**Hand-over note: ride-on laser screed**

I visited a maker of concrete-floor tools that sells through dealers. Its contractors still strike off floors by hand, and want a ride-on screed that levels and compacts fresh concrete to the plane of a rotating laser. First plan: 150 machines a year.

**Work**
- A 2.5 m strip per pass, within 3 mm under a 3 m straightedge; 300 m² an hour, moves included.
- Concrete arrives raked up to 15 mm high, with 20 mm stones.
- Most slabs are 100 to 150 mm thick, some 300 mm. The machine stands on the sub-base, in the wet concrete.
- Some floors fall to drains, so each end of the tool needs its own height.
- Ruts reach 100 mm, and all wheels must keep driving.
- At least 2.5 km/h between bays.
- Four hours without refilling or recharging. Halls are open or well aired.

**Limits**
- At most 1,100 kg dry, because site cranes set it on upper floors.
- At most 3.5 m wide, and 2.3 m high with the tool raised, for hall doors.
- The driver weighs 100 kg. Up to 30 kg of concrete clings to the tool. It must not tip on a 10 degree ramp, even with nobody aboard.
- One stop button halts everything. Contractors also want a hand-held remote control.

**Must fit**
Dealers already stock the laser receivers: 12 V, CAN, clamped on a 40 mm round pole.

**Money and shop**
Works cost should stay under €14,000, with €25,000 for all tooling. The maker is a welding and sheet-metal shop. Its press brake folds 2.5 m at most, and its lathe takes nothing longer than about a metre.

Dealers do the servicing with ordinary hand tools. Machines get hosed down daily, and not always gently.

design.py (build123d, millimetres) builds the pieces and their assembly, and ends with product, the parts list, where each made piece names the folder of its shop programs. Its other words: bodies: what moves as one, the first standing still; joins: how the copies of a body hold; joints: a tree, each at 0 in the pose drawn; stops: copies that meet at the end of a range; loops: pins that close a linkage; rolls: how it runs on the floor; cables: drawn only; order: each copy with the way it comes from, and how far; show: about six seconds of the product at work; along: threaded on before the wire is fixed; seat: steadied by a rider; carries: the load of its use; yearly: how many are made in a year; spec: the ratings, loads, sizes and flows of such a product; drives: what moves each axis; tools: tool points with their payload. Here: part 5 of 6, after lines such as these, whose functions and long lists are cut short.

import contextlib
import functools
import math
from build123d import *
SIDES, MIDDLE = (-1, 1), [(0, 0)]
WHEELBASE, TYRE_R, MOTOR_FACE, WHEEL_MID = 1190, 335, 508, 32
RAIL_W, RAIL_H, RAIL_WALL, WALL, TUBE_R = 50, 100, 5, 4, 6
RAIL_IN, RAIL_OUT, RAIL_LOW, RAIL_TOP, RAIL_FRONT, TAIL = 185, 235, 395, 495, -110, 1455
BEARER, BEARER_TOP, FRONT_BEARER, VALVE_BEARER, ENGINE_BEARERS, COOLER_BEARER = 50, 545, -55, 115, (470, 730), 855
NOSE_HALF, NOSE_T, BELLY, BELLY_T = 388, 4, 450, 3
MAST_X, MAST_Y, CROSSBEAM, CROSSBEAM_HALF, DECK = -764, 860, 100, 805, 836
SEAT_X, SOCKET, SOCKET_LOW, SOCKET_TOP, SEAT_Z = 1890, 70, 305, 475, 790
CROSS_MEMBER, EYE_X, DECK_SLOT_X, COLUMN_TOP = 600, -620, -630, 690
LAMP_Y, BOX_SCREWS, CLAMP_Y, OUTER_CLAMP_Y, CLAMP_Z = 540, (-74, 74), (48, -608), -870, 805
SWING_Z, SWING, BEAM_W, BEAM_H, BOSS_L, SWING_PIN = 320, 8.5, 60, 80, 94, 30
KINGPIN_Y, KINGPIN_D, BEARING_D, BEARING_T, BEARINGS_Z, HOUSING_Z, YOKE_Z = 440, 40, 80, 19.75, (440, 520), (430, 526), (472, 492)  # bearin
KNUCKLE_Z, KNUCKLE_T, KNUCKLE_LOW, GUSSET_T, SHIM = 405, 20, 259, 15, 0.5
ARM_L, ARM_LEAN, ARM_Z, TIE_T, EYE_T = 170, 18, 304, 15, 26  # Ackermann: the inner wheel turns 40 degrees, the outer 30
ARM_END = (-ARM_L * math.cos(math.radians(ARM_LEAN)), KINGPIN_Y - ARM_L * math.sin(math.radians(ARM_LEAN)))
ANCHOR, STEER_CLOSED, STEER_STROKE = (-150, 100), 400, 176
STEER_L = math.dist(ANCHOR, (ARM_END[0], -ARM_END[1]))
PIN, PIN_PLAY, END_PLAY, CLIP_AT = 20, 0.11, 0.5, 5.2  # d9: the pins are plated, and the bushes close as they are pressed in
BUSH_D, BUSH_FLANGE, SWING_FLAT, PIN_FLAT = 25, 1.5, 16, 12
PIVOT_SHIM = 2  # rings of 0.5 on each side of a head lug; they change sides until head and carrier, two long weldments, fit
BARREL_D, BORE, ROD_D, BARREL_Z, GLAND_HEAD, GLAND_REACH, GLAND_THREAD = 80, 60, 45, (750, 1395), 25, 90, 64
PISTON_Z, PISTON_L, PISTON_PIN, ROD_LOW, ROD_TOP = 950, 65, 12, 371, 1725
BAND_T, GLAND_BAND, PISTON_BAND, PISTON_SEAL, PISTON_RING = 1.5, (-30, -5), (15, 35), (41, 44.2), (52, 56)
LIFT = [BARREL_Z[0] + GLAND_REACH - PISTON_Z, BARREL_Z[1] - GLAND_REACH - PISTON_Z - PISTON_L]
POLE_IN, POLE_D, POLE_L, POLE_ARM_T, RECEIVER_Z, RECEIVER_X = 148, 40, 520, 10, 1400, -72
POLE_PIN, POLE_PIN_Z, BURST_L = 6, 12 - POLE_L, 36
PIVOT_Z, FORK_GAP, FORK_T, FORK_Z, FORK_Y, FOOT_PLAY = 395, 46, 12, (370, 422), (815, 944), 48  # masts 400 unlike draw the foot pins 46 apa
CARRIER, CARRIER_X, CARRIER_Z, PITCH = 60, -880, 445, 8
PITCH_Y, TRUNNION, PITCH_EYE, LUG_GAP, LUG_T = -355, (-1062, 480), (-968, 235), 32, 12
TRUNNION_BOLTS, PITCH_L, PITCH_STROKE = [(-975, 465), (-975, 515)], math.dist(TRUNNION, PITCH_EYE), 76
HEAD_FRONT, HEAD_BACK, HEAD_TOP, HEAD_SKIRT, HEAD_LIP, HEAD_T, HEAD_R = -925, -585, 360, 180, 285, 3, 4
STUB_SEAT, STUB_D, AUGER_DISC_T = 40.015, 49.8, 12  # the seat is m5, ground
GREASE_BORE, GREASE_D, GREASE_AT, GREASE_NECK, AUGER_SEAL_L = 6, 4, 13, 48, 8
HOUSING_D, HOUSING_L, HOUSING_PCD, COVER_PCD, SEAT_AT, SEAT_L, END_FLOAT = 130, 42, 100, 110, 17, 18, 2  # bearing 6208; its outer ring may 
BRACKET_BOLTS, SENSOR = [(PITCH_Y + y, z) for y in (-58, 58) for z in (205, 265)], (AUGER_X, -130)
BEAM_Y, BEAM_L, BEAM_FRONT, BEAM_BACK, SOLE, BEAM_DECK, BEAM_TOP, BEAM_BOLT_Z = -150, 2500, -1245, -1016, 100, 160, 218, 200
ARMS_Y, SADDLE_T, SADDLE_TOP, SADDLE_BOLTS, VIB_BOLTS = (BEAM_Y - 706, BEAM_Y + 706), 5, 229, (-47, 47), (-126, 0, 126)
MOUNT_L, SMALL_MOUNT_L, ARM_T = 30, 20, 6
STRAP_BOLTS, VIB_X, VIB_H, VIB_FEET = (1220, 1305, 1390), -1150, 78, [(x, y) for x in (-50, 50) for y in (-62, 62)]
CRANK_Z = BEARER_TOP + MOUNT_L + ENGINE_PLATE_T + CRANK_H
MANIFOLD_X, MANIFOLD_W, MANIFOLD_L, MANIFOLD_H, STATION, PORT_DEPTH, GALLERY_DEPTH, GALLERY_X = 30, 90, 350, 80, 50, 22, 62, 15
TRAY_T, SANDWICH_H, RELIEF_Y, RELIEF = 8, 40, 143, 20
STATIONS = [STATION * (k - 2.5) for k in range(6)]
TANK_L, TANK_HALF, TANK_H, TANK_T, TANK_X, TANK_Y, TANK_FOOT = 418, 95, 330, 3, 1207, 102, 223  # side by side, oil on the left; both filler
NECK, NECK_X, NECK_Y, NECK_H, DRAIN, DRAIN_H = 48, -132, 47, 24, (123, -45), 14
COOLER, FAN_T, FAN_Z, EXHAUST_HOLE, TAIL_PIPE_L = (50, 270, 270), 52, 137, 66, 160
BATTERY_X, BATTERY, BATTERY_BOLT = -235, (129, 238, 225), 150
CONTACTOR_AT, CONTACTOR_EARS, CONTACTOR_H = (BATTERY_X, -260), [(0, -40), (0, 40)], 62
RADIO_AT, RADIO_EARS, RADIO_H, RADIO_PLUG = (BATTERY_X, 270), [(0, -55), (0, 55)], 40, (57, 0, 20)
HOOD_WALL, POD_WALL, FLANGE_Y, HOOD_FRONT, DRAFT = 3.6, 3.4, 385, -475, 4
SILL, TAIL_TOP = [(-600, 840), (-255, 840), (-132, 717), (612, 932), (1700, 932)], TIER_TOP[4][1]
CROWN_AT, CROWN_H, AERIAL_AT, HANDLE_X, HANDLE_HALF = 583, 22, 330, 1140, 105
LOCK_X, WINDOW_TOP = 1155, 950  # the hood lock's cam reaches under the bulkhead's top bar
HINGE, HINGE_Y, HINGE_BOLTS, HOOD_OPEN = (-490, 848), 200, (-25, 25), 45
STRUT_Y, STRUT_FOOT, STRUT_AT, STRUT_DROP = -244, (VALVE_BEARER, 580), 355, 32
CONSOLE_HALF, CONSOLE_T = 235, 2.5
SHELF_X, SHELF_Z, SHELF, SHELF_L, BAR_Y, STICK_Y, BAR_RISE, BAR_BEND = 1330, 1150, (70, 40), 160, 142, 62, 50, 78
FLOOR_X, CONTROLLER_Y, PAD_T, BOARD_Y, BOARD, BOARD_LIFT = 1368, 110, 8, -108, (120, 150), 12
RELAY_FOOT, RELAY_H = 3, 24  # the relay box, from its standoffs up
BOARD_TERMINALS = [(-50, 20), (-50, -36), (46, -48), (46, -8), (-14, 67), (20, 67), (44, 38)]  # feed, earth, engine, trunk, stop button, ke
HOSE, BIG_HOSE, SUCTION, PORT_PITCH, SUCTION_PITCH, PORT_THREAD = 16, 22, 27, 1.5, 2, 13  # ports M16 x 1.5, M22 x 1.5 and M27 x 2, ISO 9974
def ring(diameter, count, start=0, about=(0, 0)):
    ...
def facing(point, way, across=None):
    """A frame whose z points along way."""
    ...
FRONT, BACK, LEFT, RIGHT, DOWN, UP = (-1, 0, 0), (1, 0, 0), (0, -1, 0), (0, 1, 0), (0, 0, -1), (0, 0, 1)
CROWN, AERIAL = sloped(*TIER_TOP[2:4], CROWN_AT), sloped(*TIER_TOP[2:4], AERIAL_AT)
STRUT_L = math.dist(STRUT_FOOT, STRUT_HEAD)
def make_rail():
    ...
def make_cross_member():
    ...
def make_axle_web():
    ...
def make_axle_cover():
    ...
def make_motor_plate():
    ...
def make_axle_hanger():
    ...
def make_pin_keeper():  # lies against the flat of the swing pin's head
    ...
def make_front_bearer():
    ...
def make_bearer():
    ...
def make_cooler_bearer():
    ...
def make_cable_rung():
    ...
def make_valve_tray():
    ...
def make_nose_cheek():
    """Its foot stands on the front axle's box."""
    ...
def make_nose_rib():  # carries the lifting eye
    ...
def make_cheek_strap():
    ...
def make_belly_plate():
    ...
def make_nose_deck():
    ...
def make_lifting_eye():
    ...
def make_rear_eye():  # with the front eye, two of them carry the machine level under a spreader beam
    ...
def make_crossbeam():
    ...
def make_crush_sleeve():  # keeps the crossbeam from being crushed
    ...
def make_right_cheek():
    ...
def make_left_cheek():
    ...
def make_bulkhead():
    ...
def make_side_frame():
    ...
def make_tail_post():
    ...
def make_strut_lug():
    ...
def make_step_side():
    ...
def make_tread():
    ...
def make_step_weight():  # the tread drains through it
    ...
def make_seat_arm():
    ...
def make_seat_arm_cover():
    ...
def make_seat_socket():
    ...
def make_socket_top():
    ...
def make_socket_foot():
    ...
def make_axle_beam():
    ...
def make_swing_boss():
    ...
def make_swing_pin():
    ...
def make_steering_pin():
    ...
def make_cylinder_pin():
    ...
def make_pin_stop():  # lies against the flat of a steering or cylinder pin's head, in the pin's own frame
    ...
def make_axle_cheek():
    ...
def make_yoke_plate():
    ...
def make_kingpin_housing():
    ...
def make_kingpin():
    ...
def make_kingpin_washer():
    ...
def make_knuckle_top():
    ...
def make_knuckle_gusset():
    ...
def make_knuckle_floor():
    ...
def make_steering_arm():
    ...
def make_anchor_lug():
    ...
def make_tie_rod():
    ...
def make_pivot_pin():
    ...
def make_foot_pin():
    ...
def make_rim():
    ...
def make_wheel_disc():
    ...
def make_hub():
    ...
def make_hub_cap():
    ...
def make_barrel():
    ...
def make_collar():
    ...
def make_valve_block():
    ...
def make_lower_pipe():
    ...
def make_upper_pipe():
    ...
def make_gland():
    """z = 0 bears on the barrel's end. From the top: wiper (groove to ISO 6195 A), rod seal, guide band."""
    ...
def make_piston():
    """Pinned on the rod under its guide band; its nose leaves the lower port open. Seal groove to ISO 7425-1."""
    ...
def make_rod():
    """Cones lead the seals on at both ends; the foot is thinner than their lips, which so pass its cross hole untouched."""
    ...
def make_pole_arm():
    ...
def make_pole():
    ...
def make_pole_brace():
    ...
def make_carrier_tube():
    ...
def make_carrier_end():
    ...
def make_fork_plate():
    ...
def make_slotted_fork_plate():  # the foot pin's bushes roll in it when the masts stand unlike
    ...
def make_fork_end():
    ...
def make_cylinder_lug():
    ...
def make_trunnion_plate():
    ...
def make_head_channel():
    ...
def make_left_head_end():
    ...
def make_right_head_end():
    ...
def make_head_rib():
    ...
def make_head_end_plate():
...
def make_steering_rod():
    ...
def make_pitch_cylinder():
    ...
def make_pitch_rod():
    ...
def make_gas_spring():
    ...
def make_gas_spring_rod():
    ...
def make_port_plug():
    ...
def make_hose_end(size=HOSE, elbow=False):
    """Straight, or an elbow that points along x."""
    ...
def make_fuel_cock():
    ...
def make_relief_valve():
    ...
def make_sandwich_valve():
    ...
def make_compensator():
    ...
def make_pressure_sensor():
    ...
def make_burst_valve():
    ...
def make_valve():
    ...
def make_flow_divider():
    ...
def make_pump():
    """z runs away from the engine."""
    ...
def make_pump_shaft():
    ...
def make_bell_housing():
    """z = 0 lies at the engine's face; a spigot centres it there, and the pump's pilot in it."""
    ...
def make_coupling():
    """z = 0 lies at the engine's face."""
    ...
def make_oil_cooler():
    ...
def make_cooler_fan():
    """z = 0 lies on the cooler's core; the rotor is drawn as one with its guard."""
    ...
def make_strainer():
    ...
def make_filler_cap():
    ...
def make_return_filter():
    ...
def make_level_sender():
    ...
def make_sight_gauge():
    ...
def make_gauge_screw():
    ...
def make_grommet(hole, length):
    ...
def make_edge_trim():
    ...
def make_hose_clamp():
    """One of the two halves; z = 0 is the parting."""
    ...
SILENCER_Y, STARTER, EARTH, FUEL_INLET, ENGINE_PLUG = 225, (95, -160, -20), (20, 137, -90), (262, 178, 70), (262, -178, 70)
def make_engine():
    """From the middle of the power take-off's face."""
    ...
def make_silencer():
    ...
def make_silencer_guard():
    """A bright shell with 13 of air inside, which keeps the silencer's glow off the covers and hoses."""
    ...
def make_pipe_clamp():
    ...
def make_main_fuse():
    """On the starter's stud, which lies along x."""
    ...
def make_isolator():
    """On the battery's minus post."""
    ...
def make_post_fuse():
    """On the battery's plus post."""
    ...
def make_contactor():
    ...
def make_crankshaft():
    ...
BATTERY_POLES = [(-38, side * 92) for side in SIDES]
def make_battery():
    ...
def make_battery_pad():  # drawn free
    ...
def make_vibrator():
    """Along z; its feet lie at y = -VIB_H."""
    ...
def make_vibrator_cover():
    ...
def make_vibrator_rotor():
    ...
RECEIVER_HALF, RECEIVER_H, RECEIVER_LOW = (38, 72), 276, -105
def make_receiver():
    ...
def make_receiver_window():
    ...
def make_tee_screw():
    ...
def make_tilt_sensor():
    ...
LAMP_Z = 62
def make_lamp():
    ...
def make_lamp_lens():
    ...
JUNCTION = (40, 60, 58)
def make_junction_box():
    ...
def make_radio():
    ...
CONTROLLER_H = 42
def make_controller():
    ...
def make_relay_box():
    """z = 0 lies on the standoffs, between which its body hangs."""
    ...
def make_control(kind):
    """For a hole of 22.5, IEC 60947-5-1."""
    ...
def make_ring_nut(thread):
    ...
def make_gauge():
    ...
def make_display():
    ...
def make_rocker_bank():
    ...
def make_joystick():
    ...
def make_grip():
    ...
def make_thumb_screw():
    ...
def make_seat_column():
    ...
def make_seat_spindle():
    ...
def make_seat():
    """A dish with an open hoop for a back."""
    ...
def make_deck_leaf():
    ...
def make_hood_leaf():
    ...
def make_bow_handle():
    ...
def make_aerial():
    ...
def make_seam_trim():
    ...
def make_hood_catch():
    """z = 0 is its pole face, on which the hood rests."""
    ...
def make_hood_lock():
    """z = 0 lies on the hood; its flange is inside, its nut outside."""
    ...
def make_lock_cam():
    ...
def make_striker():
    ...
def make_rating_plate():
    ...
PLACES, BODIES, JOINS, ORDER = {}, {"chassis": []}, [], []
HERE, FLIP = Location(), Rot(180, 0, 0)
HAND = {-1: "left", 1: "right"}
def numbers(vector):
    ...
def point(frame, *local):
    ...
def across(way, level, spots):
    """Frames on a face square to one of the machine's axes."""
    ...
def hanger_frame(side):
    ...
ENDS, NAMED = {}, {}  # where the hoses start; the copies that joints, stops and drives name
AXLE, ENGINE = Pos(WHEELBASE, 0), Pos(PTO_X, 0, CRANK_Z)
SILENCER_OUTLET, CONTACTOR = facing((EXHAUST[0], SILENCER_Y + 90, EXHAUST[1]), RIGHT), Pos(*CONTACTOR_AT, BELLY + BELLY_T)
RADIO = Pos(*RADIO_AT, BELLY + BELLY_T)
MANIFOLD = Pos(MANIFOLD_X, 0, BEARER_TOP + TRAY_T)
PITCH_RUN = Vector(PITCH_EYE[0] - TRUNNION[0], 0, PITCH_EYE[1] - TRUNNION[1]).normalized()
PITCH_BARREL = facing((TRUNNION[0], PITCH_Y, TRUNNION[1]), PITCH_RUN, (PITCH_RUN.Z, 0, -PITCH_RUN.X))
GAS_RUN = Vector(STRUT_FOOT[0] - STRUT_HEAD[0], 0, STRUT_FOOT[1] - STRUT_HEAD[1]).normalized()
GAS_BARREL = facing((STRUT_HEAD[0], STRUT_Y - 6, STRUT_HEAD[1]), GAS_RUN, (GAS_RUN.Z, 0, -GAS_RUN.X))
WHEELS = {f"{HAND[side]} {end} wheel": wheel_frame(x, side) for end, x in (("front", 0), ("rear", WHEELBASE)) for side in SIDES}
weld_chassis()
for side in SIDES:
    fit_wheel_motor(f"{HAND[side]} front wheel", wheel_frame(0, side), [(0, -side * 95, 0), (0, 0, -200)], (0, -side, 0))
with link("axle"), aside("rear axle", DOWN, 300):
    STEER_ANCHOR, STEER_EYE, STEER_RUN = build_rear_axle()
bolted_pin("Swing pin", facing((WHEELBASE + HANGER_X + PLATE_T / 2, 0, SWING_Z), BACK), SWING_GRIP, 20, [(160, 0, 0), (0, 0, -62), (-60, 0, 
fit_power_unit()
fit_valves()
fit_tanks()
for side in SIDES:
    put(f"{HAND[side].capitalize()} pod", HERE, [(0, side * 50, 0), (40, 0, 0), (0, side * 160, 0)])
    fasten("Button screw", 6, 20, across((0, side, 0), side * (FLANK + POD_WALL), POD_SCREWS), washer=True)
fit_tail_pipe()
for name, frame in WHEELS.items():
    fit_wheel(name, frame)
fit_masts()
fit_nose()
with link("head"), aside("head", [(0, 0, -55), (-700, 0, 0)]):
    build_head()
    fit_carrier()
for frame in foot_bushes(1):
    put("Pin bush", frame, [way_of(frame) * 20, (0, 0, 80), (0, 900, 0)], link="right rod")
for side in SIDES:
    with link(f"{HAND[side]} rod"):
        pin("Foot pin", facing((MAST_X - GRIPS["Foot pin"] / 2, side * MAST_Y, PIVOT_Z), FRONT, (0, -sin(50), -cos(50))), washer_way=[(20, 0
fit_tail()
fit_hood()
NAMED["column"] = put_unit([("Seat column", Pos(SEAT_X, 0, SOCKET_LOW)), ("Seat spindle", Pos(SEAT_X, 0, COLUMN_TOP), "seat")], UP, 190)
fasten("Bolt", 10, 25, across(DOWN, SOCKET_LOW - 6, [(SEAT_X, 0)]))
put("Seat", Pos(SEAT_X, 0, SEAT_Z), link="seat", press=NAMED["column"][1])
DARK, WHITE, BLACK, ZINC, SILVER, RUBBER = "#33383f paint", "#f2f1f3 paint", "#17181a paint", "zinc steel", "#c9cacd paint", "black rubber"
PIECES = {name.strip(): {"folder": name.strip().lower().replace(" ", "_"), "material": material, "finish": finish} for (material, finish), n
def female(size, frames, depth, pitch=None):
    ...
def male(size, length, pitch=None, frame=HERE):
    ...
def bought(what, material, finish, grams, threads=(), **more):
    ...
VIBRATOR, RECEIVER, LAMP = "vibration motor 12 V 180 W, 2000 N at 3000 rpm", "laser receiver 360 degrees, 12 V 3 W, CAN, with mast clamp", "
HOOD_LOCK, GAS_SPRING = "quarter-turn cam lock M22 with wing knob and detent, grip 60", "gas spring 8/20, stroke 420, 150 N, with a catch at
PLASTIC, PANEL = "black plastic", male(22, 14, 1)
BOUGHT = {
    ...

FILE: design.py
    "Vibrator": bought(VIBRATOR, "aluminium", "#e0301e paint", 5200),
    "Vibrator cover": bought(VIBRATOR, "stainless steel", "stainless steel", 250),
    "Vibrator rotor": bought(VIBRATOR, "steel", "steel", 1800),
    "Battery": bought("starter battery 12 V 45 Ah", "PP", PLASTIC, 12000),
    "Battery pad": bought("self-adhesive EPDM foam strip 40 x 12, firm, 220 long", "foam", RUBBER, 25),
    "Receiver": bought(RECEIVER, "aluminium", "#f2b20d paint", 2200, female(10, [facing((46, 0, 0), BACK)], 26)),
    "Receiver window": bought(RECEIVER, "PC", "#8f1414 plastic", 25),
    "Tee screw": bought("tee-handle clamp screw M10 x 36", "steel", PLASTIC, 45, male(10, 36, frame=Pos(0, 0, 36))),
    "Tilt sensor": bought("tilt sensor, 12 V 1 W, CAN", "aluminium", "aluminium", 220),
    "Lamp": bought(LAMP, "aluminium", BLACK, 380, male(8, 18)),
    "Lamp lens": bought(LAMP, "PC", "#e4e6e8 plastic", 25),
    "Junction box": bought("junction box IP67 with terminals and glands", "PC", "#c4c6c2 plastic", 350),
    "Controller": bought("sealed machine controller, 12 V 6 W, CAN, 20 current-regulated outputs of 3 A", "aluminium", "aluminium", 900),
    "Relay box": bought("sealed fuse and relay box IP66 with plugs, 12 V 40 A, four changeover relays", "PA6", PLASTIC, 450),
    "Radio": bought("radio remote-control receiver IP67, 12 V 2 W, CAN, sold with its hand transmitter", "PA6", PLASTIC, 280),
    "Display": bought("colour display 5 inch with keys, 12 V 5 W, CAN", "PC", PLASTIC, 520),
    "Rocker bank": bought("bank of four sealed rocker switches, 12 V 20 A", "PA6", PLASTIC, 150),
    "Gauge": bought("panel gauge 52, 12 V 1 W", "steel", "chrome", 130, male(52, 20, 1.5)),
    "Joystick": bought("single-axis Hall joystick, 5 V", "PA6", PLASTIC, 90),
    "Stop button": bought("emergency stop button 22, two NC contacts, 10 A", "PA6", "#d81e1e plastic", 70, PANEL),
    "Level button": bought("mushroom push button 22, 10 A", "PA6", "#d81e3c plastic", 50, PANEL),
    "Red button": bought("lit push button 22, red, 10 A", "PA6", "#c01e28 plastic", 35, PANEL),
    "Green button": bought("lit push button 22, green, 10 A", "PA6", "#12805a plastic", 35, PANEL),
    "Key switch": bought("key switch 22, off-run-start, 10 A", "PA6", PLASTIC, 60, PANEL),
    "Dial": bought("panel potentiometer 22 with knob, 5 kOhm", "PA6", PLASTIC, 40, PANEL),
    "Throttle": bought("rotary throttle control 22, 5 kOhm", "PA6", PLASTIC, 40, PANEL),
    "Ring nut M22": bought("panel nut M22 x 1", "brass", ZINC, 9, female(22, [Pos(0, 0, 5)], 5, 1)),
    "Ring nut M52": bought("panel nut M52 x 1.5", "PA6", PLASTIC, 5, female(52, [Pos(0, 0, 5)], 5, 1.5)),
    "Grip": bought("handlebar grip 22", "rubber", RUBBER, 45),
    "Thumb screw": bought("thumb screw M6 x 16", "steel", PLASTIC, 10, male(6, 16)),
    "Seat column": bought("gas lift seat column with swivel", "steel", "chrome", 1100, female(10, [FLIP], 22)),
    "Seat spindle": bought("gas lift seat column with swivel", "steel", "chrome", 450),
    "Seat": bought("moulded stool seat with lift lever", "ABS", "#101012 plastic", 2400),
    "Gas spring": bought(GAS_SPRING, "steel", BLACK, 380),
    "Gas spring rod": bought(GAS_SPRING, "steel", "chrome", 200),
    "Shoulder screw": bought("shoulder screw ISO 7379, 10 x 12, M8", "steel", "blackened steel", 20, male(8, 13)),
    "Deck leaf": bought("butt hinge 76 x 76", "stainless steel", BLACK, 110),
    "Hood leaf": bought("butt hinge 76 x 76", "stainless steel", BLACK, 100),
    "Bow handle": bought("bow handle 210, M6", "aluminium", "aluminium", 85, female(6, across(DOWN, 0, [(0, side * HANDLE_HALF) for side in SIDES]), 14)),
    "Aerial": bought("whip aerial for the remote control, M6 stud", "steel", BLACK, 40, male(6, 14)),
    "Seam trim": bought("self-adhesive edge trim 5 x 4", "rubber EPDM", RUBBER, 25),
    "Hood catch": bought("magnetic catch 40 N", "PA6", PLASTIC, 70),
    "Hood lock": bought(HOOD_LOCK, "zinc", "chrome", 110, male(22, 7 + HOOD_WALL, 1, Pos(0, 0, 7))),
    "Lock cam": bought(HOOD_LOCK, "steel", "chrome", 70),
    "Striker": bought("self-adhesive striker plate 80 x 35", "steel", ZINC, 30),
    "Rating plate": bought("self-adhesive rating plate 100 x 96", "aluminium", BLACK, 26),
}
STANDARD = {"Bolt": "ISO4017", "Cap screw": "ISO4762", "Button screw": "ISO7380", "Set screw": "ISO4026", "Nut": "ISO4032", "Lock nut": "ISO7040", "Washer": "ISO7089"}
PIECES |= BOUGHT | {name: {"bought": f"{STANDARD[kind]} {size}", "finish": ZINC} for name in PLACES for kind, _, size in [name.rpartition(" ")] if kind in STANDARD}
PIECES["Skid"]["flexible"] = True
PIECES["Barrel"]["threads"] = female(GLAND_THREAD, [Pos(0, 0, BARREL_Z[0]) * FLIP, Pos(0, 0, BARREL_Z[1])], 25, 2)
PIECES["Gland"]["threads"] = male(GLAND_THREAD, 18, 2, Pos(0, 0, -4))


# ---------------------------------------------------------------- how it moves
def joint(name, kind, on, moves, at, axis, span=None, **more):
    return {"name": name, "type": kind, "on": on, "moves": moves, "at": numbers(at), "axis": numbers(axis), **({"range": span} if span else {}), **more}


def loop(first, second, at, axis, **more):
    return {"between": [first, second], "at": numbers(at), "axis": numbers(axis), **more}


def drive(name, by, rated, peak, speed, brake=False):
    return {"joint": name, "by": by, "rated": rated, "peak": peak, "speed": speed, "brake": brake}


STEER = [-40, 30]  # of the left wheel, between the cylinder's ends; the inner wheel turns 40 either way
KINGPINS = {side: (WHEELBASE, side * KINGPIN_Y, sum(BEARINGS_Z) / 2) for side in SIDES}
TIE_PINS = {side: (WHEELBASE + ARM_END[0], side * ARM_END[1], ARM_Z - 4 - TIE_T / 2) for side in SIDES}
FEET = {side: (MAST_X, side * MAST_Y, PIVOT_Z) for side in SIDES}
JOINTS = [
    joint("swing", "hinge", "chassis", "axle", (WHEELBASE, 0, SWING_Z), BACK, [-SWING, SWING], holds_by="load"),
    joint("steer", "hinge", "axle", "left knuckle", KINGPINS[-1], UP, STEER),
    joint("right kingpin", "hinge", "axle", "right knuckle", KINGPINS[1], UP),
    joint("tie rod", "hinge", "left knuckle", "tie rod", TIE_PINS[-1], UP),
    joint("steering anchor", "hinge", "axle", "steering barrel", STEER_ANCHOR, UP),
    joint("steering stroke", "slide", "steering barrel", "steering rod", STEER_ANCHOR + STEER_RUN * 300, STEER_RUN, [STEER_CLOSED - STEER_L, STEER_CLOSED + STEER_STROKE - STEER_L]),
    *[joint(name, "hinge", "chassis" if "front" in name else name.replace("rear wheel", "knuckle"), name, point(frame, 0, 0, -25), LEFT) for name, frame in WHEELS.items()],
    *[joint(f"{HAND[side]} lift", "slide", "chassis", f"{HAND[side]} rod", (MAST_X, side * MAST_Y, PISTON_Z), UP, LIFT) for side in SIDES],
    joint("head roll", "hinge", "left rod", "carrier", FEET[-1], BACK),
    joint("pitch", "hinge", "carrier", "head", (MAST_X, -FORK_Y[1] - FORK_T / 2, PIVOT_Z), RIGHT, [-PITCH, PITCH]),
    joint("trunnion", "hinge", "carrier", "pitch barrel", PITCH_BARREL.position, RIGHT),
    joint("pitch stroke", "slide", "pitch barrel", "pitch rod", point(PITCH_BARREL, 0, 0, 140), PITCH_RUN, [-PITCH_STROKE / 2, PITCH_STROKE / 2]),
    # Set with spanners, and no joints here: the auger's height on its studs (6 each way), the plough's in its slots (9 each way), the receivers' on their poles
    joint("auger", "hinge", "head", "auger", point(hanger_frame(-1), 0, 0, SEAT_AT + SEAT_L / 2), RIGHT),
    joint("vibrator", "hinge", "head", "vibrator rotor", (VIB_X, BEAM_Y, SADDLE_TOP + VIB_H), BACK),
    joint("engine", "hinge", "chassis", "crank", point(ENGINE, 30, 0, 0), BACK),
    joint("hood", "hinge", "chassis", "hood", (HINGE[0], -HINGE_Y, HINGE[1]), LEFT, [0, HOOD_OPEN], holds_by=NAMED["gas"], after={"hood lock": 90}),
    joint("hood lock", "hinge", "hood", "lock cam", (LOCK_X, 0, TAIL_TOP - 25), UP, holds_by=NAMED["lock"]),
    joint("gas spring eye", "hinge", "hood", "gas barrel", GAS_BARREL.position, RIGHT),
    joint("gas spring", "slide", "gas barrel", "gas rod", point(GAS_BARREL, 0, 0, 470), GAS_RUN, [-4, 418]),
    joint("seat", "hinge", "chassis", "seat", (SEAT_X, 0, COLUMN_TOP - 50), UP, holds_by="hand"),
]
LOOPS = [
    loop("tie rod", "right knuckle", TIE_PINS[1], UP),
    loop("steering rod", "left knuckle", STEER_EYE, UP),
    loop("carrier", "right rod", FEET[1], BACK, type="slot", along=[0, 1, 0]),
    loop("pitch rod", "head", (PITCH_EYE[0], PITCH_Y, PITCH_EYE[1]), RIGHT),
    loop("gas rod", "chassis", point(GAS_BARREL, 0, 0, STRUT_L), RIGHT),
]
# The gear pump gives 36 L/min; screeding takes 29: auger 24, travel 3, levelling and pitch 2. A compensator under each valve makes its flow independent of the others' loads.
# The relief cartridge holds 15 bar over the highest of the six load sensors, 180 bar at most, and unloads the pump without current. That leaves 4 kW of heat at full load, for a cooler of 6.
# The wheel motors run in parallel, as behind a differential; a rocker switches the flow divider in when a wheel slips. The brake valve stops the machine before the spring brakes close.
# Port reliefs: travel 180 bar, auger 140, steering 140, pitch 30. The lifts hang on their holding valves, and on the burst valves at the barrels if a hose fails.
DRIVES = [
    *[drive(name, NAMED[name], 490, 800, 156, True) for name in WHEELS],
    drive("steer", NAMED["steering"], 1100, 3600, 20, True),
    *[drive(f"{HAND[side]} lift", list(NAMED[f"{HAND[side]} rod"][:2]), 15000, 22000, 60, True) for side in SIDES],
    drive("pitch", NAMED["pitch"], 820, 1180, 5, True),  # pulling and pushing, at 30 bar
    drive("auger", NAMED["auger"], 250, 320, 900),  # 24 L/min
    drive("vibrator", NAMED["vibrator"][:2], 0.45, 1, 18000),
    drive("engine", NAMED["engine"][:2], 45, 48, 21600),
]
STOPS = [
    *[{"joint": "swing", "at": side * SWING, "between": [cheek, rail]} for side, cheek, rail in zip(SIDES, NAMED["axle cheeks"], NAMED["rails"])],
    *[{"joint": f"{HAND[side]} lift", "at": at, "between": [NAMED[f"{HAND[side]} rod"][1], gland]} for side in SIDES for at, gland in zip(LIFT, NAMED[f"{HAND[side]} rod"][2])],
    {"joint": "hood", "at": 0, "between": [NAMED["strikers"][0], NAMED["catches"][0]]},
    {"joint": "hood", "at": HOOD_OPEN, "between": NAMED["gas"]},
]


# ---------------------------------------------------------------- hoses and cables
# The harness is tied to the rungs on the left frame. Ties, plugs, spiral wrap and the coils of the receivers' leads are left out
def cable(d, start, corners, end, reach=None, finish=RUBBER):
    """start, end: body, terminal and the way out of it. corners: points on the chassis, or a body and a point; each is rounded over reach."""
    corners = [(c[0], Vector(c[1])) if isinstance(c[0], str) else ("chassis", Vector(c)) for c in corners]
    bodies, spots = zip((start[0], Vector(start[1])), *corners, (end[0], Vector(end[1])))
    legs = [b - a for a, b in zip(spots, spots[1:])]
    wants = [0, *[math.tan(math.radians(a.get_angle(b)) / 2) + 0.05 for a, b in zip(legs, legs[1:])], 0]
    shares = [leg.length / (a + b) for leg, a, b in zip(legs, wants, wants[1:])]
    cuts = [0, *[want * min(reach or 5 * d, a, b) for want, a, b in zip(wants[1:], shares, shares[1:])], 0]
    through = []
    for k, leg in enumerate(legs):
        way = leg.normalized()
        near, far = (bodies[k], spots[k] + way * cuts[k]), (bodies[k + 1], spots[k + 1] - way * cuts[k + 1])
        apart = (far[1] - near[1]).length > 2 * d
        for body, spot in (near, far) if apart else [far if k == len(legs) - 1 else near]:
            through.append([body, [round(c, 1) for c in spot], numbers(way)])
        if k < len(legs) - 1 and (angle := way.get_angle(legs[k + 1])) > 50:
            after = legs[k + 1].normalized()
            crown = spots[k + 1] + (after - way).normalized() * cuts[k + 1] * math.tan(math.radians(angle / 4))
            through.append([bodies[k + 1], [round(c, 1) for c in crown], numbers((way + after).normalized())])
    return {"d": d, "finish": finish, "through": through}


def out(end, length):
    """The corner that lies straight out of a terminal."""
    return end[0], Vector(end[1]) + Vector(end[2]) * length


def terminal(spot, way, body="chassis"):
    return body, Vector(spot), Vector(way)


def lead(d, start, first, corners, last, end, **more):
    return cable(d, start, [out(start, first), *corners, *([out(end, last)] if last else [])], end, **more)


SMALL_HOSE, MOTOR_HOSE, SUCTION_HOSE, LOOP_Z, LANE_Y, FLOWING = 14, 16, 35, 832, -300, 400  # the suction hose is DN 25, SAE 100R4 compact


def to_nose(function, k, y, d=SMALL_HOSE):
    """From a valve's front or rear port forward, and up to a slot in the nose's deck."""
    start, level = ENDS[f"{function} valve"][k], (780, LOOP_Z + 6)[k]
    foot = out(start, 62)
    return start, [foot, (foot[1].X, foot[1].Y, level), *([(-150, foot[1].Y, level)] if k else []), (DECK_SLOT_X + 14 - 28 * k, y, 775)]


def hoses():
    made, divider = [], ENDS["divider"]
    for side in SIDES:
        for k, port in enumerate(ENDS[f"{HAND[side]} lift"]):
            start, run = to_nose(f"{HAND[side]} lift", k, side * (225 - 25 * k))
            rise = (run[-1][0], run[-1][1], 905 + 25 * k)
            made.append(cable(SMALL_HOSE, start, [*run, rise, (-715, side * 520, 958 + 25 * k), out(port, 60)], port, 160))
        for end, rows in (("front", (divider[5], divider[4]) if side > 0 else divider[:2]), ("rear", (divider[9], divider[8]) if side > 0 else divider[6:8])):
            motor = sorted(ENDS[f"{HAND[side]} {end} wheel"], key=lambda port: abs(port[1].X - CROSS_MEMBER))
            for k, (port, row) in enumerate(zip(motor, rows)):
                x, (_, y, z) = port[1].X, row[1]
                if end == "front":
                    made.append(cable(MOTOR_HOSE, port, [out(port, 90), (x - 25, side * (110 - 50 * k), z + 6), (250, y, z)], row))
                else:
                    made.append(cable(MOTOR_HOSE, port, [("axle", (x, side * (50 - 30 * k), port[1].Z)), (850, side * (90 - 30 * k), 205), out(row, 90)], row, 110))  # slack for full lock
    for k, port in enumerate(ENDS["pitch"]):
        y = port[1].Y
        start, run = to_nose("pitch", k, -330 + 25 * k)
        made.append(cable(SMALL_HOSE, start, [*run, (*run[-1][:2], 905), (-1000, y, 885), ("carrier", (-1390, y, 790)), out(port, 120)], port, 170))
    for k, port in enumerate(ENDS["auger"]):
        start, run = to_nose("auger", k, 160 - 25 * k)
        z, (first, second, third) = CLAMP_Z + 17 * (2 * k - 1), NAMED["clamps"]
        clamps = [(first.X, first.Y + 40, z), (first.X, second.Y - 45, z), (third.X, second.Y - 85, z), (third.X, third.Y - 50, z)]
        made.append(cable(MOTOR_HOSE, start, [*run, (*run[-1][:2], 905), (-760, 270 + 24 * k, 890 + 20 * k), (first.X - 45, 300 + 20 * k, z + 40), (first.X, first.Y + 130, z), *clamps[1:], ("head", (port[1].X - 30, port[1].Y - 20, 760 + 30 * k)), out(port, 90)], port, 260))
    travel, steering = ENDS["travel valve"], ENDS["steering valve"]
    over_valve = lambda start, x: [out(start, 62), (out(start, 62)[1].X, start[1].Y, LOOP_Z), (x, start[1].Y, LOOP_Z)]
    made += [
        cable(MOTOR_HOSE, travel[1], [out(travel[1], 62), (189, -25, 377)], divider[2]),
        cable(MOTOR_HOSE, travel[0], [*over_valve(travel[0], 218), (225, -120, 540), (280, 25, 470), (340, 25, 377)], divider[3]),
        lead(SMALL_HOSE, steering[1], 56, [(183, 160, 330), (720, -10, 330)], 110, ENDS["steering"][0]),
        cable(SMALL_HOSE, steering[0], [*over_valve(steering[0], 205), (205, 70, 680), (210, 165, 295), (720, -60, 295), out(ENDS["steering"][1], 110)], ENDS["steering"][1]),
        lead(SUCTION_HOSE, ENDS["oil"], 70, [(730, -285, 590), (470, -285, 590)], 185, ENDS["pump"][0], reach=115),
        lead(MOTOR_HOSE, ENDS["pump"][1], 103, [], 105, ENDS["manifold"][1]),
        lead(MOTOR_HOSE, ENDS["manifold"][0], 140, [(360, -235, 640), (COOLER_BEARER, -240, 640)], 81, ENDS["cooler"][0]),
        cable(MOTOR_HOSE, ENDS["cooler"][1], [out(ENDS["cooler"][1], 40), out(ENDS["filter"], 120)], ENDS["filter"]),
        lead(10, ENDS["fuel"], 70, [(950, 216, CRANK_Z + FUEL_INLET[2])], 38, terminal(point(ENGINE, *FUEL_INLET), RIGHT)),
    ]
    return made


def wires():
    sockets = iter(terminal((FLOOR_X + x, CONTROLLER_Y + y, TAIL_TOP + 3 + PAD_T + CONTROLLER_H), UP) for y in (-25, -48, 0, 24, 48) for x in (-32, -11, 11, 32))
    posts = [terminal((FLOOR_X + x, BOARD_Y + y, TAIL_TOP + 3 + BOARD_LIFT + RELAY_H), UP) for x, y in BOARD_TERMINALS]
    holes_up = iter(ring(30, 8, 10) + MIDDLE)

    def to_console(level, end, flank):
        """Outside the tanks' fillers, and through the bulkhead."""
        x, y = next(holes_up)
        return [(1100, flank, level), (1225, flank, level), (1290, y, level), (FLOOR_X + x, y, level), (FLOOR_X + x, y, 1105), (end[1].X, end[1].Y, 1105)]

    def trunk(d, start, corners, level, end, flank=-265, **more):
        return cable(d, start, [*corners, *to_console(level, end, flank)], end, **more)

    def lane(z):
        return [(-430, LANE_Y + 20, z - 15), (-100, LANE_Y, z), (940, LANE_Y, z)]

    gland = lambda x, y, way: terminal((MAST_X + x, y, DECK + 24), way)
    front, flank = JUNCTION[0] + 12, JUNCTION[1] + 12
    poles = [terminal((BATTERY_X + x, y, BELLY + BELLY_T + BATTERY[2] + 18), UP) for x, y in BATTERY_POLES]
    starter, earth, plug = terminal(point(ENGINE, *STARTER), FRONT), terminal(point(ENGINE, *EARTH), RIGHT), terminal(point(ENGINE, *ENGINE_PLUG), LEFT)
    feed, ground = terminal(starter[1] + (7, -40, 0), LEFT), terminal(earth[1] + (0, -6, 5), UP)
    top = MANIFOLD.position.Z + MANIFOLD_H + STACK_H + 22
    valves, sender = terminal((MANIFOLD_X, STATIONS[0] - 10, top - 11), LEFT), terminal((TANK_X + NECK_X, TANK_Y - NECK_Y, RAIL_TOP + TANK_H + NECK_H + 26), UP)
    aerial = terminal(point(AERIAL.location, 0, 0, -14), -AERIAL.z_dir, "hood")
    coax, radio = terminal(point(RADIO, 0, 0, RADIO_H), UP), terminal(point(RADIO, *RADIO_PLUG), BACK)
    fan = terminal((COOLER_BEARER + COOLER[0] / 2 + FAN_T, 0, BEARER_TOP + FAN_Z), BACK)
    fused, minus = terminal(poles[0][1] + (0, -48, -9), LEFT), terminal(poles[1][1] + (-15, 36, -9), FRONT)
    studs = [terminal(point(CONTACTOR, x, 0, CONTACTOR_H), UP) for x in (-16, 16)]
    made = [
        lead(10, poles[0], 40, [(-150, -215, 735), (-50, -215, 660), (400, -215, 675)], 60, starter, finish="red rubber"),
        lead(10, terminal(poles[1][1] + (0, 48, -9), RIGHT), 60, [ (100, 240, 640), (400, 240, 630)], 70, earth),
        trunk(7, feed, [out(feed, 45), (640, -270, 830), (940, -270, 830)], 885, posts[0], finish="red rubber"),
        trunk(7, ground, [out(ground, 30), (560, 240, 720), (940, 265, 860)], 895, posts[1], 265),
        trunk(8, plug, [out(plug, 45), (940, -240, 860)], 905, posts[2]),
        trunk(9, gland(front, -30, BACK), [(-672, -30, DECK + 24), (-640, -95, 870), (-640, -95, 770), *lane(780)], 915, posts[3]),
        trunk(7, gland(front, 30, BACK), [(-680, 30, DECK + 24), (-645, 85, 868), (-640, 85, 760), (-500, 50, 758), *lane(797)], 925, next(sockets)),
        trunk(9, valves, [(MANIFOLD_X, STRUT_Y + 44, top - 11), (190, STRUT_Y + 44, top - 11), (260, LANE_Y, 762), (800, LANE_Y, 762), (940, LANE_Y + 20, 875)], 875, next(sockets)),
        cable(4, sender, [out(sender, 30), *to_console(905, sensing := next(sockets), sender[1].Y)[1:]], sensing),
        trunk(6, fan, [out(fan, 28), (960, -230, 740)], 860, posts[3]),
        lead(4, aerial, 30, [("hood", (-240, 20, 1005)), ("hood", (-410, 40, 860)), (-450, 320, 815), (-400, 320, 620)], 70, coax),
        trunk(5, radio, [out(radio, 38), (out(radio, 38)[1].X, LANE_Y + 15, radio[1].Z), (out(radio, 38)[1].X, LANE_Y + 15, 812), (-60, LANE_Y, 812), (940, LANE_Y, 812)], 935, next(sockets)),
    ]
    made += [lead(5, terminal((MANIFOLD_X + 15, a, top), UP), 20, [], 20, terminal((MANIFOLD_X - 15, b, top), UP)) for a, b in zip(STATIONS, STATIONS[1:])]
    relief = terminal(point(MANIFOLD * RELIEF_PORT, 27, 0, 38), RIGHT)
    made.append(lead(5, relief, 25, [(relief[1].X, relief[1].Y + 25, 680)], 50, terminal((MANIFOLD_X, STATIONS[-1] + 10, top - 11), RIGHT)))
    for y in STATIONS:
        load = terminal(point(MANIFOLD * Pos(0, y, MANIFOLD_H + SANDWICH_H) * LOAD_PORT, 0, 0, SENSOR_L), BACK)
        made.append(lead(4, load, 24, [], 88, terminal((MANIFOLD_X + 30, y, top - 11), BACK)))
    free_flow = terminal(Vector(CROSS_MEMBER - RAIL_W / 2, 0, DIVIDER_Z) + DIVIDER_COIL, FRONT)
    made += [
        lead(5, free_flow, 55, [(165, -165, 470), (165, -165, top - 11)], 30, terminal(valves[1] + (20, 0, 0), LEFT)),
        lead(4, terminal(point(CONTACTOR, 30, 0, 25), BACK), 35, [(-170, -165, top - 11)], 30, terminal(valves[1] - (20, 0, 0), LEFT)),
        lead(7, fused, 120, [], 90, studs[1], finish="red rubber"),
        lead(7, studs[0], 50, [(-330, -230, 640), (-500, -120, 790), (-620, -115, 790), (-620, -115, 920)], 28, gland(front, -10, BACK), finish="red rubber"),
        lead(7, minus, 40, [(-500, 112, 795), (-620, 112, 795), (-620, 112, 920)], 28, gland(front, 10, BACK)),
    ]
    for side in SIDES:
        rod, x = f"{HAND[side]} rod", MAST_X + RECEIVER_X - 12
        receiver = terminal((x, side * (MAST_Y - POLE_IN), RECEIVER_Z + RECEIVER_LOW - 14), DOWN, rod)
        made.append(lead(12, receiver, 250, [(-890, side * 640, 600), (-890, side * 380, 550), (-885, side * 230, 875)], 62, gland(-front, side * 30, FRONT), reach=FLOWING))
        lamp = terminal((MAST_X + 26, side * LAMP_Y, DECK + LAMP_Z), BACK)
        made.append(lead(6, lamp, 28, [(-715, side * 440, DECK + 12)], 90, gland(22, side * flank, (0, side, 0))))
    sensor = terminal((*SENSOR, HEAD_TOP + 44), UP, "head")
    vibrator = terminal((VIB_X, BEAM_Y - 28, SADDLE_TOP + VIB_H + 66), LEFT, "head")
    made += [
        lead(6, gland(-22, flank, RIGHT), 50, [(-905, 130, 850), (-870, 120, 600), ("head", (-800, -60, 560))], 70, sensor, reach=120),
        lead(10, gland(-22, -flank, LEFT), 200, [(-1000, -300, 885), ("head", (-1370, -320, 770)), ("head", (-1170, -320, 470))], 110, vibrator, reach=170),
    ]
    for k, (spot, way) in enumerate(ENDS["controls"]):
        start, end = terminal(spot, way), posts[4 + k // 2] if k in (0, 2) else next(sockets)
        made.append(cable(4, start, [out(start, 28), (end[1].X, end[1].Y, 1100 if k > 2 else spot.Z + 8)], end))
    for side in SIDES:
        stick, end = terminal((SHELF_X, side * (CONSOLE_HALF + STICK_Y), SHELF_Z + SHELF[1] / 2 - 14), DOWN), next(sockets)
        made.append(lead(3, stick, 12, [(SHELF_X, side * 190, SHELF_Z - 6)], 50, end))
    made.append(lead(6, posts[6], 46, [], 42, next(sockets)))
    return made


# Supply: 12 V from the battery (45 Ah) and the engine's charging system (50 A); all loads together take 41 A.
#   starter, 150 A: battery cables of 25 mm2 to the starter's stud and, through the isolator, to the engine's earth stud
#   feed, 26 A: two cores of 6 mm2 from those studs, through the main fuse of 40 A, to the relay box, which fuses each rail
#   control rail, 3 A: through the stop button and the key switch; feeds the controller's logic and holds in K1 and K4. K4 earths the ignition when it drops
#   main rail, 14 A with every coil at full current: relay K1; feeds the controller's outputs
#   lamps, 3 A: relay K2, through the power trunk (2.5 mm2) and the junction box
#   cooler fan, 7 A: relay K3, on while the pump is loaded, through a lead of its own on the trunk's plug
#   vibrator, 15 A and 80 A at the start: two cores of 6 mm2 from the battery, through a slow fuse of 30 A, the 100 A contactor and the junction box
#   engine harness: ignition, fuel-cut solenoid, starter relay, the governor's speed input and charge lamp, on the relay box
#   six valves, 1.8 A a coil, the relief cartridge, 1.3 A, the divider's solenoid, 1.5 A, and the contactor's coil, 0.6 A: the controller's outputs, through the valve harness from valve to valve;
#     without current the valves shut, the pump unloads, the wheel brakes close and the vibrator stops
#   six pressure sensors: the controller's inputs, through the valve harness
#   two receivers (3 W each) and the tilt sensor (1 W): CAN and supply through the signal trunk and the junction box
#   radio receiver (2 W): CAN and supply through a lead of its own from the controller, which shuts the valves when the signal is lost; a coaxial lead to the aerial
#   display, gauges, joysticks, dials, throttle, rockers, buttons and fuel sender: the controller's inputs, a lead each
CABLES = hoses() + wires()


def copies(name, piece):
    return [at * piece for at in PLACES[name]]


if __name__ == "__main__":
    assembly = Compound(children=[
        *copies("Rail", make_rail()),  # Rail
        *copies("Cross member", make_cross_member()),  # Cross member
        *copies("Axle web", make_axle_web()),  # Axle web
        *copies("Axle cover", make_axle_cover()),  # Axle cover
        *copies("Motor plate", make_motor_plate()),  # Motor plate
        *copies("Axle hanger", make_axle_hanger()),  # Axle hanger
        *copies("Pin keeper", make_pin_keeper()),  # Pin keeper
        *copies("Front bearer", make_front_bearer()),  # Front bearer
        *copies("Bearer", make_bearer()),  # Bearer
        *copies("Cooler bearer", make_cooler_bearer()),  # Cooler bearer
        *copies("Valve tray", make_valve_tray()),  # Valve tray
        *copies("Strut lug", make_strut_lug()),  # Strut lug
        *copies("Bulkhead", make_bulkhead()),  # Bulkhead
        *copies("Side frame", make_side_frame()),  # Side frame
        *copies("Tail post", make_tail_post()),  # Tail post
        *copies("Cable rung", make_cable_rung()),  # Cable rung
        *copies("Belly plate", make_belly_plate()),  # Belly plate
        *copies("Battery stop", make_battery_stop()),  # Battery stop
        *copies("Nose cheek", make_nose_cheek()),  # Nose cheek
        *copies("Cheek strap", make_cheek_strap()),  # Cheek strap
        *copies("Nose rib", make_nose_rib()),  # Nose rib
        *copies("Nose deck", make_nose_deck()),  # Nose deck
        *copies("Lifting eye", make_lifting_eye()),  # Lifting eye
        *copies("Rear eye", make_rear_eye()),  # Rear eye
        *copies("Crossbeam", make_crossbeam()),  # Crossbeam
        *copies("Crush sleeve", make_crush_sleeve()),  # Crush sleeve
        *copies("Right cheek", make_right_cheek()),  # Right cheek
        *copies("Step side", make_step_side()),  # Step side
        *copies("Tread", make_tread()),  # Tread
        *copies("Step weight", make_step_weight()),  # Step weight
        *copies("Seat arm", make_seat_arm()),  # Seat arm
        *copies("Seat arm cover", make_seat_arm_cover()),  # Seat arm cover
        *copies("Seat socket", make_seat_socket()),  # Seat socket
        *copies("Socket top", make_socket_top()),  # Socket top
        *copies("Socket foot", make_socket_foot()),  # Socket foot
        *copies("Axle beam", make_axle_beam()),  # Axle beam
        *copies("Swing boss", make_swing_boss()),  # Swing boss
        *copies("Anchor lug", make_anchor_lug()),  # Anchor lug
        *copies("Pin stop", make_pin_stop()),  # Pin stop
        *copies("Axle cheek", make_axle_cheek()),  # Axle cheek
        *copies("Yoke plate", make_yoke_plate()),  # Yoke plate
        *copies("Kingpin housing", make_kingpin_housing()),  # Kingpin housing
        *copies("Knuckle top", make_knuckle_top()),  # Knuckle top
        *copies("Kingpin", make_kingpin()),  # Kingpin
        *copies("Knuckle gusset", make_knuckle_gusset()),  # Knuckle gusset
        *copies("Knuckle floor", make_knuckle_floor()),  # Knuckle floor

        *copies("Steering arm", make_steering_arm()),  # Steering arm
        *copies("Kingpin washer", make_kingpin_washer()),  # Kingpin washer
        *copies("Cylinder pin", make_cylinder_pin()),  # Cylinder pin
        *copies("Tie rod", make_tie_rod()),  # Tie rod
        *copies("Steering pin", make_steering_pin()),  # Steering pin
        *copies("Swing pin", make_swing_pin()),  # Swing pin
        *copies("Engine plate", make_engine_plate()),  # Engine plate
        *copies("Tail pipe", make_tail_pipe()),  # Tail pipe
        *copies("Battery strap", make_battery_strap()),  # Battery strap
        *copies("Battery pad", make_battery_pad()),  # Battery pad
        *copies("Manifold", make_manifold()),  # Manifold
        *copies("Tank floor", make_tank_floor()),  # Tank floor
        *copies("Oil tank shell", make_oil_tank_shell()),  # Oil tank shell
        *copies("Tank front", make_tank_front()),  # Tank front
        *copies("Fuel tank front", make_fuel_tank_front()),  # Fuel tank front
        *copies("Tank baffle", make_tank_baffle()),  # Tank baffle
        *copies("Drain socket", make_drain_socket()),  # Drain socket
        *copies("Tank end", make_tank_end()),  # Tank end
        *copies("Tank neck", make_tank_neck()),  # Tank neck
        *copies("Fuel tank shell", make_fuel_tank_shell()),  # Fuel tank shell
        *copies("Fuel outlet", make_fuel_outlet()),  # Fuel outlet
        *copies("Left pod", make_left_pod()),  # Left pod
        *copies("Right pod", make_right_pod()),  # Right pod
        *copies("Hub", make_hub()),  # Hub
        *copies("Wheel disc", make_wheel_disc()),  # Wheel disc
        *copies("Rim", make_rim()),  # Rim
        *copies("Hub cap", make_hub_cap()),  # Hub cap
        *copies("Left cheek", make_left_cheek()),  # Left cheek
        *copies("Barrel", make_barrel()),  # Barrel
        *copies("Collar", make_collar()),  # Collar
        *copies("Valve block", make_valve_block()),  # Valve block
        *copies("Lower pipe", make_lower_pipe()),  # Lower pipe
        *copies("Upper pipe", make_upper_pipe()),  # Upper pipe
        *copies("Rod", make_rod()),  # Rod
        *copies("Piston", make_piston()),  # Piston
        *copies("Gland", make_gland()),  # Gland
        *copies("Pole arm", make_pole_arm()),  # Pole arm
        *copies("Pole", make_pole()),  # Pole
        *copies("Pole brace", make_pole_brace()),  # Pole brace
        *copies("Head channel", make_head_channel()),  # Head channel
        *copies("Left head end", make_left_head_end()),  # Left head end
        *copies("Right head end", make_right_head_end()),  # Right head end
        *copies("Head rib", make_head_rib()),  # Head rib
        *copies("Head bulkhead", make_head_bulkhead()),  # Head bulkhead
        *copies("Front web", make_front_web()),  # Front web
        *copies("Rear web", make_rear_web()),  # Rear web
        *copies("Head end plate", make_head_end_plate()),  # Head end plate
        *copies("Head lug", make_head_lug()),  # Head lug
        *copies("Head stiffener", make_head_stiffener()),  # Head stiffener
        *copies("Plough", make_plough()),  # Plough
        *copies("Plough end", make_plough_end()),  # Plough end
        *copies("Wing", make_wing()),  # Wing
        *copies("Wing gusset", make_wing_gusset()),  # Wing gusset
        *copies("Pitch plate", make_pitch_plate()),  # Pitch plate
        *copies("Pitch ear", make_pitch_ear()),  # Pitch ear
        *copies("Arm plate", make_arm_plate()),  # Arm plate
        *copies("Arm cheek", make_arm_cheek()),  # Arm cheek
        *copies("Arm floor", make_arm_floor()),  # Arm floor
        *copies("Auger tube", make_auger_tube()),  # Auger tube
        *copies("Auger disc", make_auger_disc()),  # Auger disc
        *copies("Flight", make_flight()),  # Flight
        *copies("Auger stub", make_auger_stub()),  # Auger stub
        *copies("Idler stub", make_idler_stub()),  # Idler stub
        *copies("Auger housing", make_auger_housing()),  # Auger housing
        *copies("Hanger", make_hanger()),  # Hanger
        *copies("Bearing cover", make_bearing_cover()),  # Bearing cover
        *copies("Beam sole", make_beam_sole()),  # Beam sole
        *copies("Beam front", make_beam_front()),  # Beam front
        *copies("Beam deck", make_beam_deck()),  # Beam deck
        *copies("Beam upstand", make_beam_upstand()),  # Beam upstand
        *copies("Beam end", make_beam_end()),  # Beam end
        *copies("Vibrator saddle", make_vibrator_saddle()),  # Vibrator saddle
        *copies("Arm saddle", make_arm_saddle()),  # Arm saddle
        *copies("Strap", make_strap()),  # Strap
        *copies("Skid", make_skid()),  # Skid
        *copies("Carrier tube", make_carrier_tube()),  # Carrier tube
        *copies("Carrier end", make_carrier_end()),  # Carrier end
        *copies("Fork plate", make_fork_plate()),  # Fork plate
        *copies("Fork end", make_fork_end()),  # Fork end
        *copies("Cylinder lug", make_cylinder_lug()),  # Cylinder lug
        *copies("Slotted fork plate", make_slotted_fork_plate()),  # Slotted fork plate
        *copies("Pivot pin", make_pivot_pin()),  # Pivot pin
        *copies("Trunnion plate", make_trunnion_plate()),  # Trunnion plate
        *copies("Foot pin", make_foot_pin()),  # Foot pin
        *copies("Console base", make_console_base()),  # Console base
        *copies("Tail deck", make_tail_deck()),  # Tail deck
        *copies("Rear wall", make_rear_wall()),  # Rear wall
        *copies("Wall lug", make_wall_lug()),  # Wall lug
        *copies("Arch liner", make_arch_liner()),  # Arch liner
        *copies("Rear panel", make_rear_panel()),  # Rear panel
        *copies("Console floor", make_console_floor()),  # Console floor
        *copies("Controller pad", make_controller_pad()),  # Controller pad
        *copies("Relay box", make_relay_box()),  # Relay box
        *copies("Console front", make_console_front()),  # Console front
        *copies("Console desk", make_console_desk()),  # Console desk
        *copies("Console side", make_console_side()),  # Console side
        *copies("Side doubler", make_side_doubler()),  # Side doubler
        *copies("Shelf", make_shelf()),  # Shelf
        *copies("Shelf cap", make_shelf_cap()),  # Shelf cap
        *copies("Handlebar", make_handlebar()),  # Handlebar
        *copies("Console door", make_console_door()),  # Console door
        *copies("Hood", make_hood()),  # Hood
        *copies("Splash baffle", make_splash_baffle()),  # Splash baffle
        *copies("Strut bracket", make_strut_bracket()),  # Strut bracket
        *copies("Rivet nut M6", make_rivet_nut(6)),  # Rivet nut M6
        *copies("Rivet nut M8", make_rivet_nut(8)),  # Rivet nut M8
        *copies("Edge trim", make_edge_trim()),  # Edge trim
        *copies("Wheel motor", make_wheel_motor()),  # Wheel motor
        *copies("Wheel motor shaft", make_wheel_motor_shaft()),  # Wheel motor shaft
        *copies("Hose elbow", make_hose_end(elbow=True)),  # Hose elbow
        *copies("Swing bush", make_flanged_bush(SWING_PIN, 38, 40, 46, 3)),  # Swing bush
        *copies("Bearing cup", make_bearing_cup()),  # Bearing cup
        *copies("Bearing cone", make_bearing_cone()),  # Bearing cone
        *copies("Kingpin seal", make_lip_seal(55, BEARING_D, 8)),  # Kingpin seal
        *copies("Shim pack", make_ring(25, 35, SHIM)),  # Shim pack
        *copies("Pivot shims", make_ring(PIN, 28, PIVOT_SHIM)),  # Pivot shims
        *copies("Dust cap", make_dust_cap()),  # Dust cap
        *copies("Steering cylinder", make_steering_cylinder()),  # Steering cylinder
        *copies("Steering rod", make_steering_rod()),  # Steering rod
        *copies("Hose end", make_hose_end()),  # Hose end
        *copies("Tie rod bush", make_flanged_bush(PIN, BUSH_D, TIE_T, 34, 4)),  # Tie rod bush
        *copies("Pin bush", make_flanged_bush(PIN, BUSH_D, FORK_T, 32, BUSH_FLANGE)),  # Pin bush
        *copies("R-clip", make_r_clip()),  # R-clip
        *copies("Large mount", make_mount(10, 40, MOUNT_L, 20)),  # Large mount
        *copies("Engine", make_engine()),  # Engine
        *copies("Crankshaft", make_crankshaft()),  # Crankshaft
        *copies("Silencer", make_silencer()),  # Silencer
        *copies("Silencer guard", make_silencer_guard()),  # Silencer guard
        *copies("Exhaust grommet", make_grommet(EXHAUST_HOLE, 9)),  # Exhaust grommet
        *copies("Main fuse", make_main_fuse()),  # Main fuse
        *copies("Coupling", make_coupling()),  # Coupling
        *copies("Bell housing", make_bell_housing()),  # Bell housing
        *copies("Pump", make_pump()),  # Pump
        *copies("Pump shaft", make_pump_shaft()),  # Pump shaft
        *copies("Suction hose end", make_hose_end(SUCTION)),  # Suction hose end
        *copies("Pipe clamp", make_pipe_clamp()),  # Pipe clamp
        *copies("Heat wrap", make_ring(35, 43, 106)),  # Heat wrap
        *copies("Oil cooler", make_oil_cooler()),  # Oil cooler
        *copies("Cooler fan", make_cooler_fan()),  # Cooler fan
        *copies("Strainer", make_strainer()),  # Strainer
        *copies("Battery", make_battery()),  # Battery
        *copies("Isolator", make_isolator()),  # Isolator
        *copies("Post fuse", make_post_fuse()),  # Post fuse
        *copies("Contactor", make_contactor()),  # Contactor
        *copies("Port relief", make_sandwich_valve()),  # Port relief
        *copies("Valve", make_valve()),  # Valve
        *copies("Fine valve", make_valve()),  # Fine valve
        *copies("Compensator", make_compensator()),  # Compensator
        *copies("Pressure sensor", make_pressure_sensor()),  # Pressure sensor
        *copies("Burst valve", make_burst_valve()),  # Burst valve
        *copies("Holding valve", make_sandwich_valve()),  # Holding valve
        *copies("Large hose elbow", make_hose_end(BIG_HOSE, elbow=True)),  # Large hose elbow
        *copies("Relief valve", make_relief_valve()),  # Relief valve
        *copies("Port plug", make_port_plug()),  # Port plug
        *copies("Flow divider", make_flow_divider()),  # Flow divider
        *copies("Weld nut", make_nut(12)),  # Weld nut
        *copies("Weld nut M10", make_nut(10)),  # Weld nut M10
        *copies("Sight gauge", make_sight_gauge()),  # Sight gauge
        *copies("Gauge screw", make_gauge_screw()),  # Gauge screw
        *copies("Filler cap", make_filler_cap()),  # Filler cap
        *copies("Return filter", make_return_filter()),  # Return filter
        *copies("Level sender", make_level_sender()),  # Level sender
        *copies("Fuel cock", make_fuel_cock()),  # Fuel cock
        *copies("Tyre", make_tyre()),  # Tyre
        *copies("Piston O-ring", make_o_ring(ROD_D, 3)),  # Piston O-ring
        *copies("Piston pin", make_dowel(PISTON_PIN, 55)),  # Piston pin
        *copies("Pole pin", make_dowel(POLE_PIN, 55)),  # Pole pin
        *copies("Piston band", make_ring(BORE - 2 * BAND_T - 0.08, BORE - 0.08, 20)),  # Piston band
        *copies("Piston seal", make_ring(52.5, BORE + 1.2, 3.2)),  # Piston seal
        *copies("Gland band", make_ring(ROD_D + 0.08, ROD_D + 2 * BAND_T + 0.08, 25)),  # Gland band
        *copies("Rod seal", make_ring(ROD_D - 1.2, 53, 8)),  # Rod seal
        *copies("Wiper", make_wiper()),  # Wiper
        *copies("O-ring", make_o_ring(55, 3)),  # O-ring
        *copies("Receiver", make_receiver()),  # Receiver
        *copies("Receiver window", make_receiver_window()),  # Receiver window
        *copies("Tee screw", make_tee_screw()),  # Tee screw
        *copies("Junction box", make_junction_box()),  # Junction box
        *copies("Lamp", make_lamp()),  # Lamp
        *copies("Lamp lens", make_lamp_lens()),  # Lamp lens
        *copies("Hose clamp", make_hose_clamp()),  # Hose clamp
        *copies("Tilt sensor", make_tilt_sensor()),  # Tilt sensor
        *copies("Auger seal", make_lip_seal(STUB_D, 65, AUGER_SEAL_L)),  # Auger seal
        *copies("Outer ring", make_outer_ring()),  # Outer ring
        *copies("Inner ring", make_inner_ring()),  # Inner ring
        *copies("Auger motor", make_auger_motor()),  # Auger motor
        *copies("Auger motor shaft", make_auger_motor_shaft()),  # Auger motor shaft
        *copies("Grease nipple", make_grease_nipple()),  # Grease nipple
        *copies("Vibrator", make_vibrator()),  # Vibrator
        *copies("Vibrator rotor", make_vibrator_rotor()),  # Vibrator rotor
        *copies("Vibrator cover", make_vibrator_cover()),  # Vibrator cover
        *copies("Small mount", make_mount(8, 30, SMALL_MOUNT_L, 16)),  # Small mount
        *copies("Pitch cylinder", make_pitch_cylinder()),  # Pitch cylinder
        *copies("Pitch rod", make_pitch_rod()),  # Pitch rod
        *copies("Seam trim", make_seam_trim()),  # Seam trim
        *copies("Standoff", make_ring(3, 4.2, BOARD_LIFT + 3)),  # Standoff
        *copies("Radio", make_radio()),  # Radio
        *copies("Controller", make_controller()),  # Controller
        *copies("Large grommet", make_grommet(48, 11)),  # Large grommet
        *copies("Rivet nut M4", make_rivet_nut(4)),  # Rivet nut M4
        *copies("Small grommet", make_grommet(22.5, 9)),  # Small grommet
        *copies("Grip", make_grip()),  # Grip
        *copies("Joystick", make_joystick()),  # Joystick
        *copies("Stop button", make_control("stop")),  # Stop button
        *copies("Ring nut M22", make_ring_nut(22)),  # Ring nut M22
        *copies("Throttle", make_control("knob")),  # Throttle
        *copies("Key switch", make_control("key")),  # Key switch
        *copies("Red button", make_control("button")),  # Red button
        *copies("Level button", make_control("mushroom")),  # Level button
        *copies("Green button", make_control("button")),  # Green button
        *copies("Dial", make_control("knob")),  # Dial
        *copies("Gauge", make_gauge()),  # Gauge
        *copies("Ring nut M52", make_ring_nut(52)),  # Ring nut M52
        *copies("Display", make_display()),  # Display
        *copies("Rocker bank", make_rocker_bank()),  # Rocker bank
        *copies("Thumb screw", make_thumb_screw()),  # Thumb screw
        *copies("Hood catch", make_hood_catch()),  # Hood catch
        *copies("Hood lock", make_hood_lock()),  # Hood lock
        *copies("Lock cam", make_lock_cam()),  # Lock cam
        *copies("Striker", make_striker()),  # Striker
        *copies("Rating plate", make_rating_plate()),  # Rating plate
        *copies("Gas spring", make_gas_spring()),  # Gas spring
        *copies("Gas spring rod", make_gas_spring_rod()),  # Gas spring rod
        *copies("Shoulder screw", make_shoulder_screw()),  # Shoulder screw
        *copies("Bow handle", make_bow_handle()),  # Bow handle
        *copies("Aerial", make_aerial()),  # Aerial
        *copies("Hood leaf", make_hood_leaf()),  # Hood leaf
        *copies("Deck leaf", make_deck_leaf()),  # Deck leaf
        *copies("Seat column", make_seat_column()),  # Seat column
        *copies("Seat spindle", make_seat_spindle()),  # Seat spindle
        *copies("Seat", make_seat()),  # Seat
        *copies("Bolt M12x30", make_bolt(12, 30)),  # Bolt M12x30
        *copies("Bolt M16x35", make_bolt(16, 35)),  # Bolt M16x35
        *copies("Washer M16", make_washer(16)),  # Washer M16
        *copies("Lock nut M16", make_nut(16, locking=True)),  # Lock nut M16
        *copies("Washer M20", make_washer(20)),  # Washer M20
        *copies("Lock nut M20", make_nut(20, locking=True)),  # Lock nut M20
        *copies("Lock nut M10", make_nut(10, locking=True)),  # Lock nut M10
        *copies("Bolt M10x20", make_bolt(10, 20)),  # Bolt M10x20
        *copies("Set screw M6x8", make_set_screw(6, 8)),  # Set screw M6x8
        *copies("Bolt M10x25", make_bolt(10, 25)),  # Bolt M10x25
        *copies("Bolt M10x30", make_bolt(10, 30)),  # Bolt M10x30
        *copies("Bolt M8x20", make_bolt(8, 20)),  # Bolt M8x20
        *copies("Valve screw", make_cap_screw(5, STACK_SCREW)),  # Valve screw
        *copies("Cap screw M8x90", make_cap_screw(8, 90)),  # Cap screw M8x90
        *copies("Bolt M6x20", make_bolt(6, 20)),  # Bolt M6x20
        *copies("Washer M6", make_washer(6)),  # Washer M6
        *copies("Button screw M6x20", make_button_screw(6, 20)),  # Button screw M6x20
        *copies("Washer M10", make_washer(10)),  # Washer M10
        *copies("Bolt M12x35", make_bolt(12, 35)),  # Bolt M12x35
        *copies("Cap screw M8x20", make_cap_screw(8, 20)),  # Cap screw M8x20
        *copies("Bolt M12x140", make_bolt(12, 140)),  # Bolt M12x140
        *copies("Bolt M12x60", make_bolt(12, 60)),  # Bolt M12x60
        *copies("Lock nut M12", make_nut(12, locking=True)),  # Lock nut M12
        *copies("Button screw M6x16", make_button_screw(6, 16)),  # Button screw M6x16
        *copies("Bolt M8x60", make_bolt(8, 60)),  # Bolt M8x60
        *copies("Bolt M8x55", make_bolt(8, 55)),  # Bolt M8x55
        *copies("Bolt M10x16", make_bolt(10, 16)),  # Bolt M10x16
        *copies("Bolt M6x16", make_bolt(6, 16)),  # Bolt M6x16
        *copies("Lock nut M6", make_nut(6, locking=True)),  # Lock nut M6
        *copies("Bolt M8x16", make_bolt(8, 16)),  # Bolt M8x16
        *copies("Bolt M16x80", make_bolt(16, 80)),  # Bolt M16x80
        *copies("Nut M16", make_nut(16)),  # Nut M16
        *copies("Cap screw M12x30", make_cap_screw(12, 30)),  # Cap screw M12x30
        *copies("Washer M12", make_washer(12)),  # Washer M12
        *copies("Lock nut M8", make_nut(8, locking=True)),  # Lock nut M8
        *copies("Bolt M12x25", make_bolt(12, 25)),  # Bolt M12x25
        *copies("Button screw M6x12", make_button_screw(6, 12)),  # Button screw M6x12
        *copies("Cap screw M3x8", make_cap_screw(3, 8)),  # Cap screw M3x8
        *copies("Button screw M4x16", make_button_screw(4, 16)),  # Button screw M4x16
        *copies("Button screw M4x20", make_button_screw(4, 20)),  # Button screw M4x20
    ])
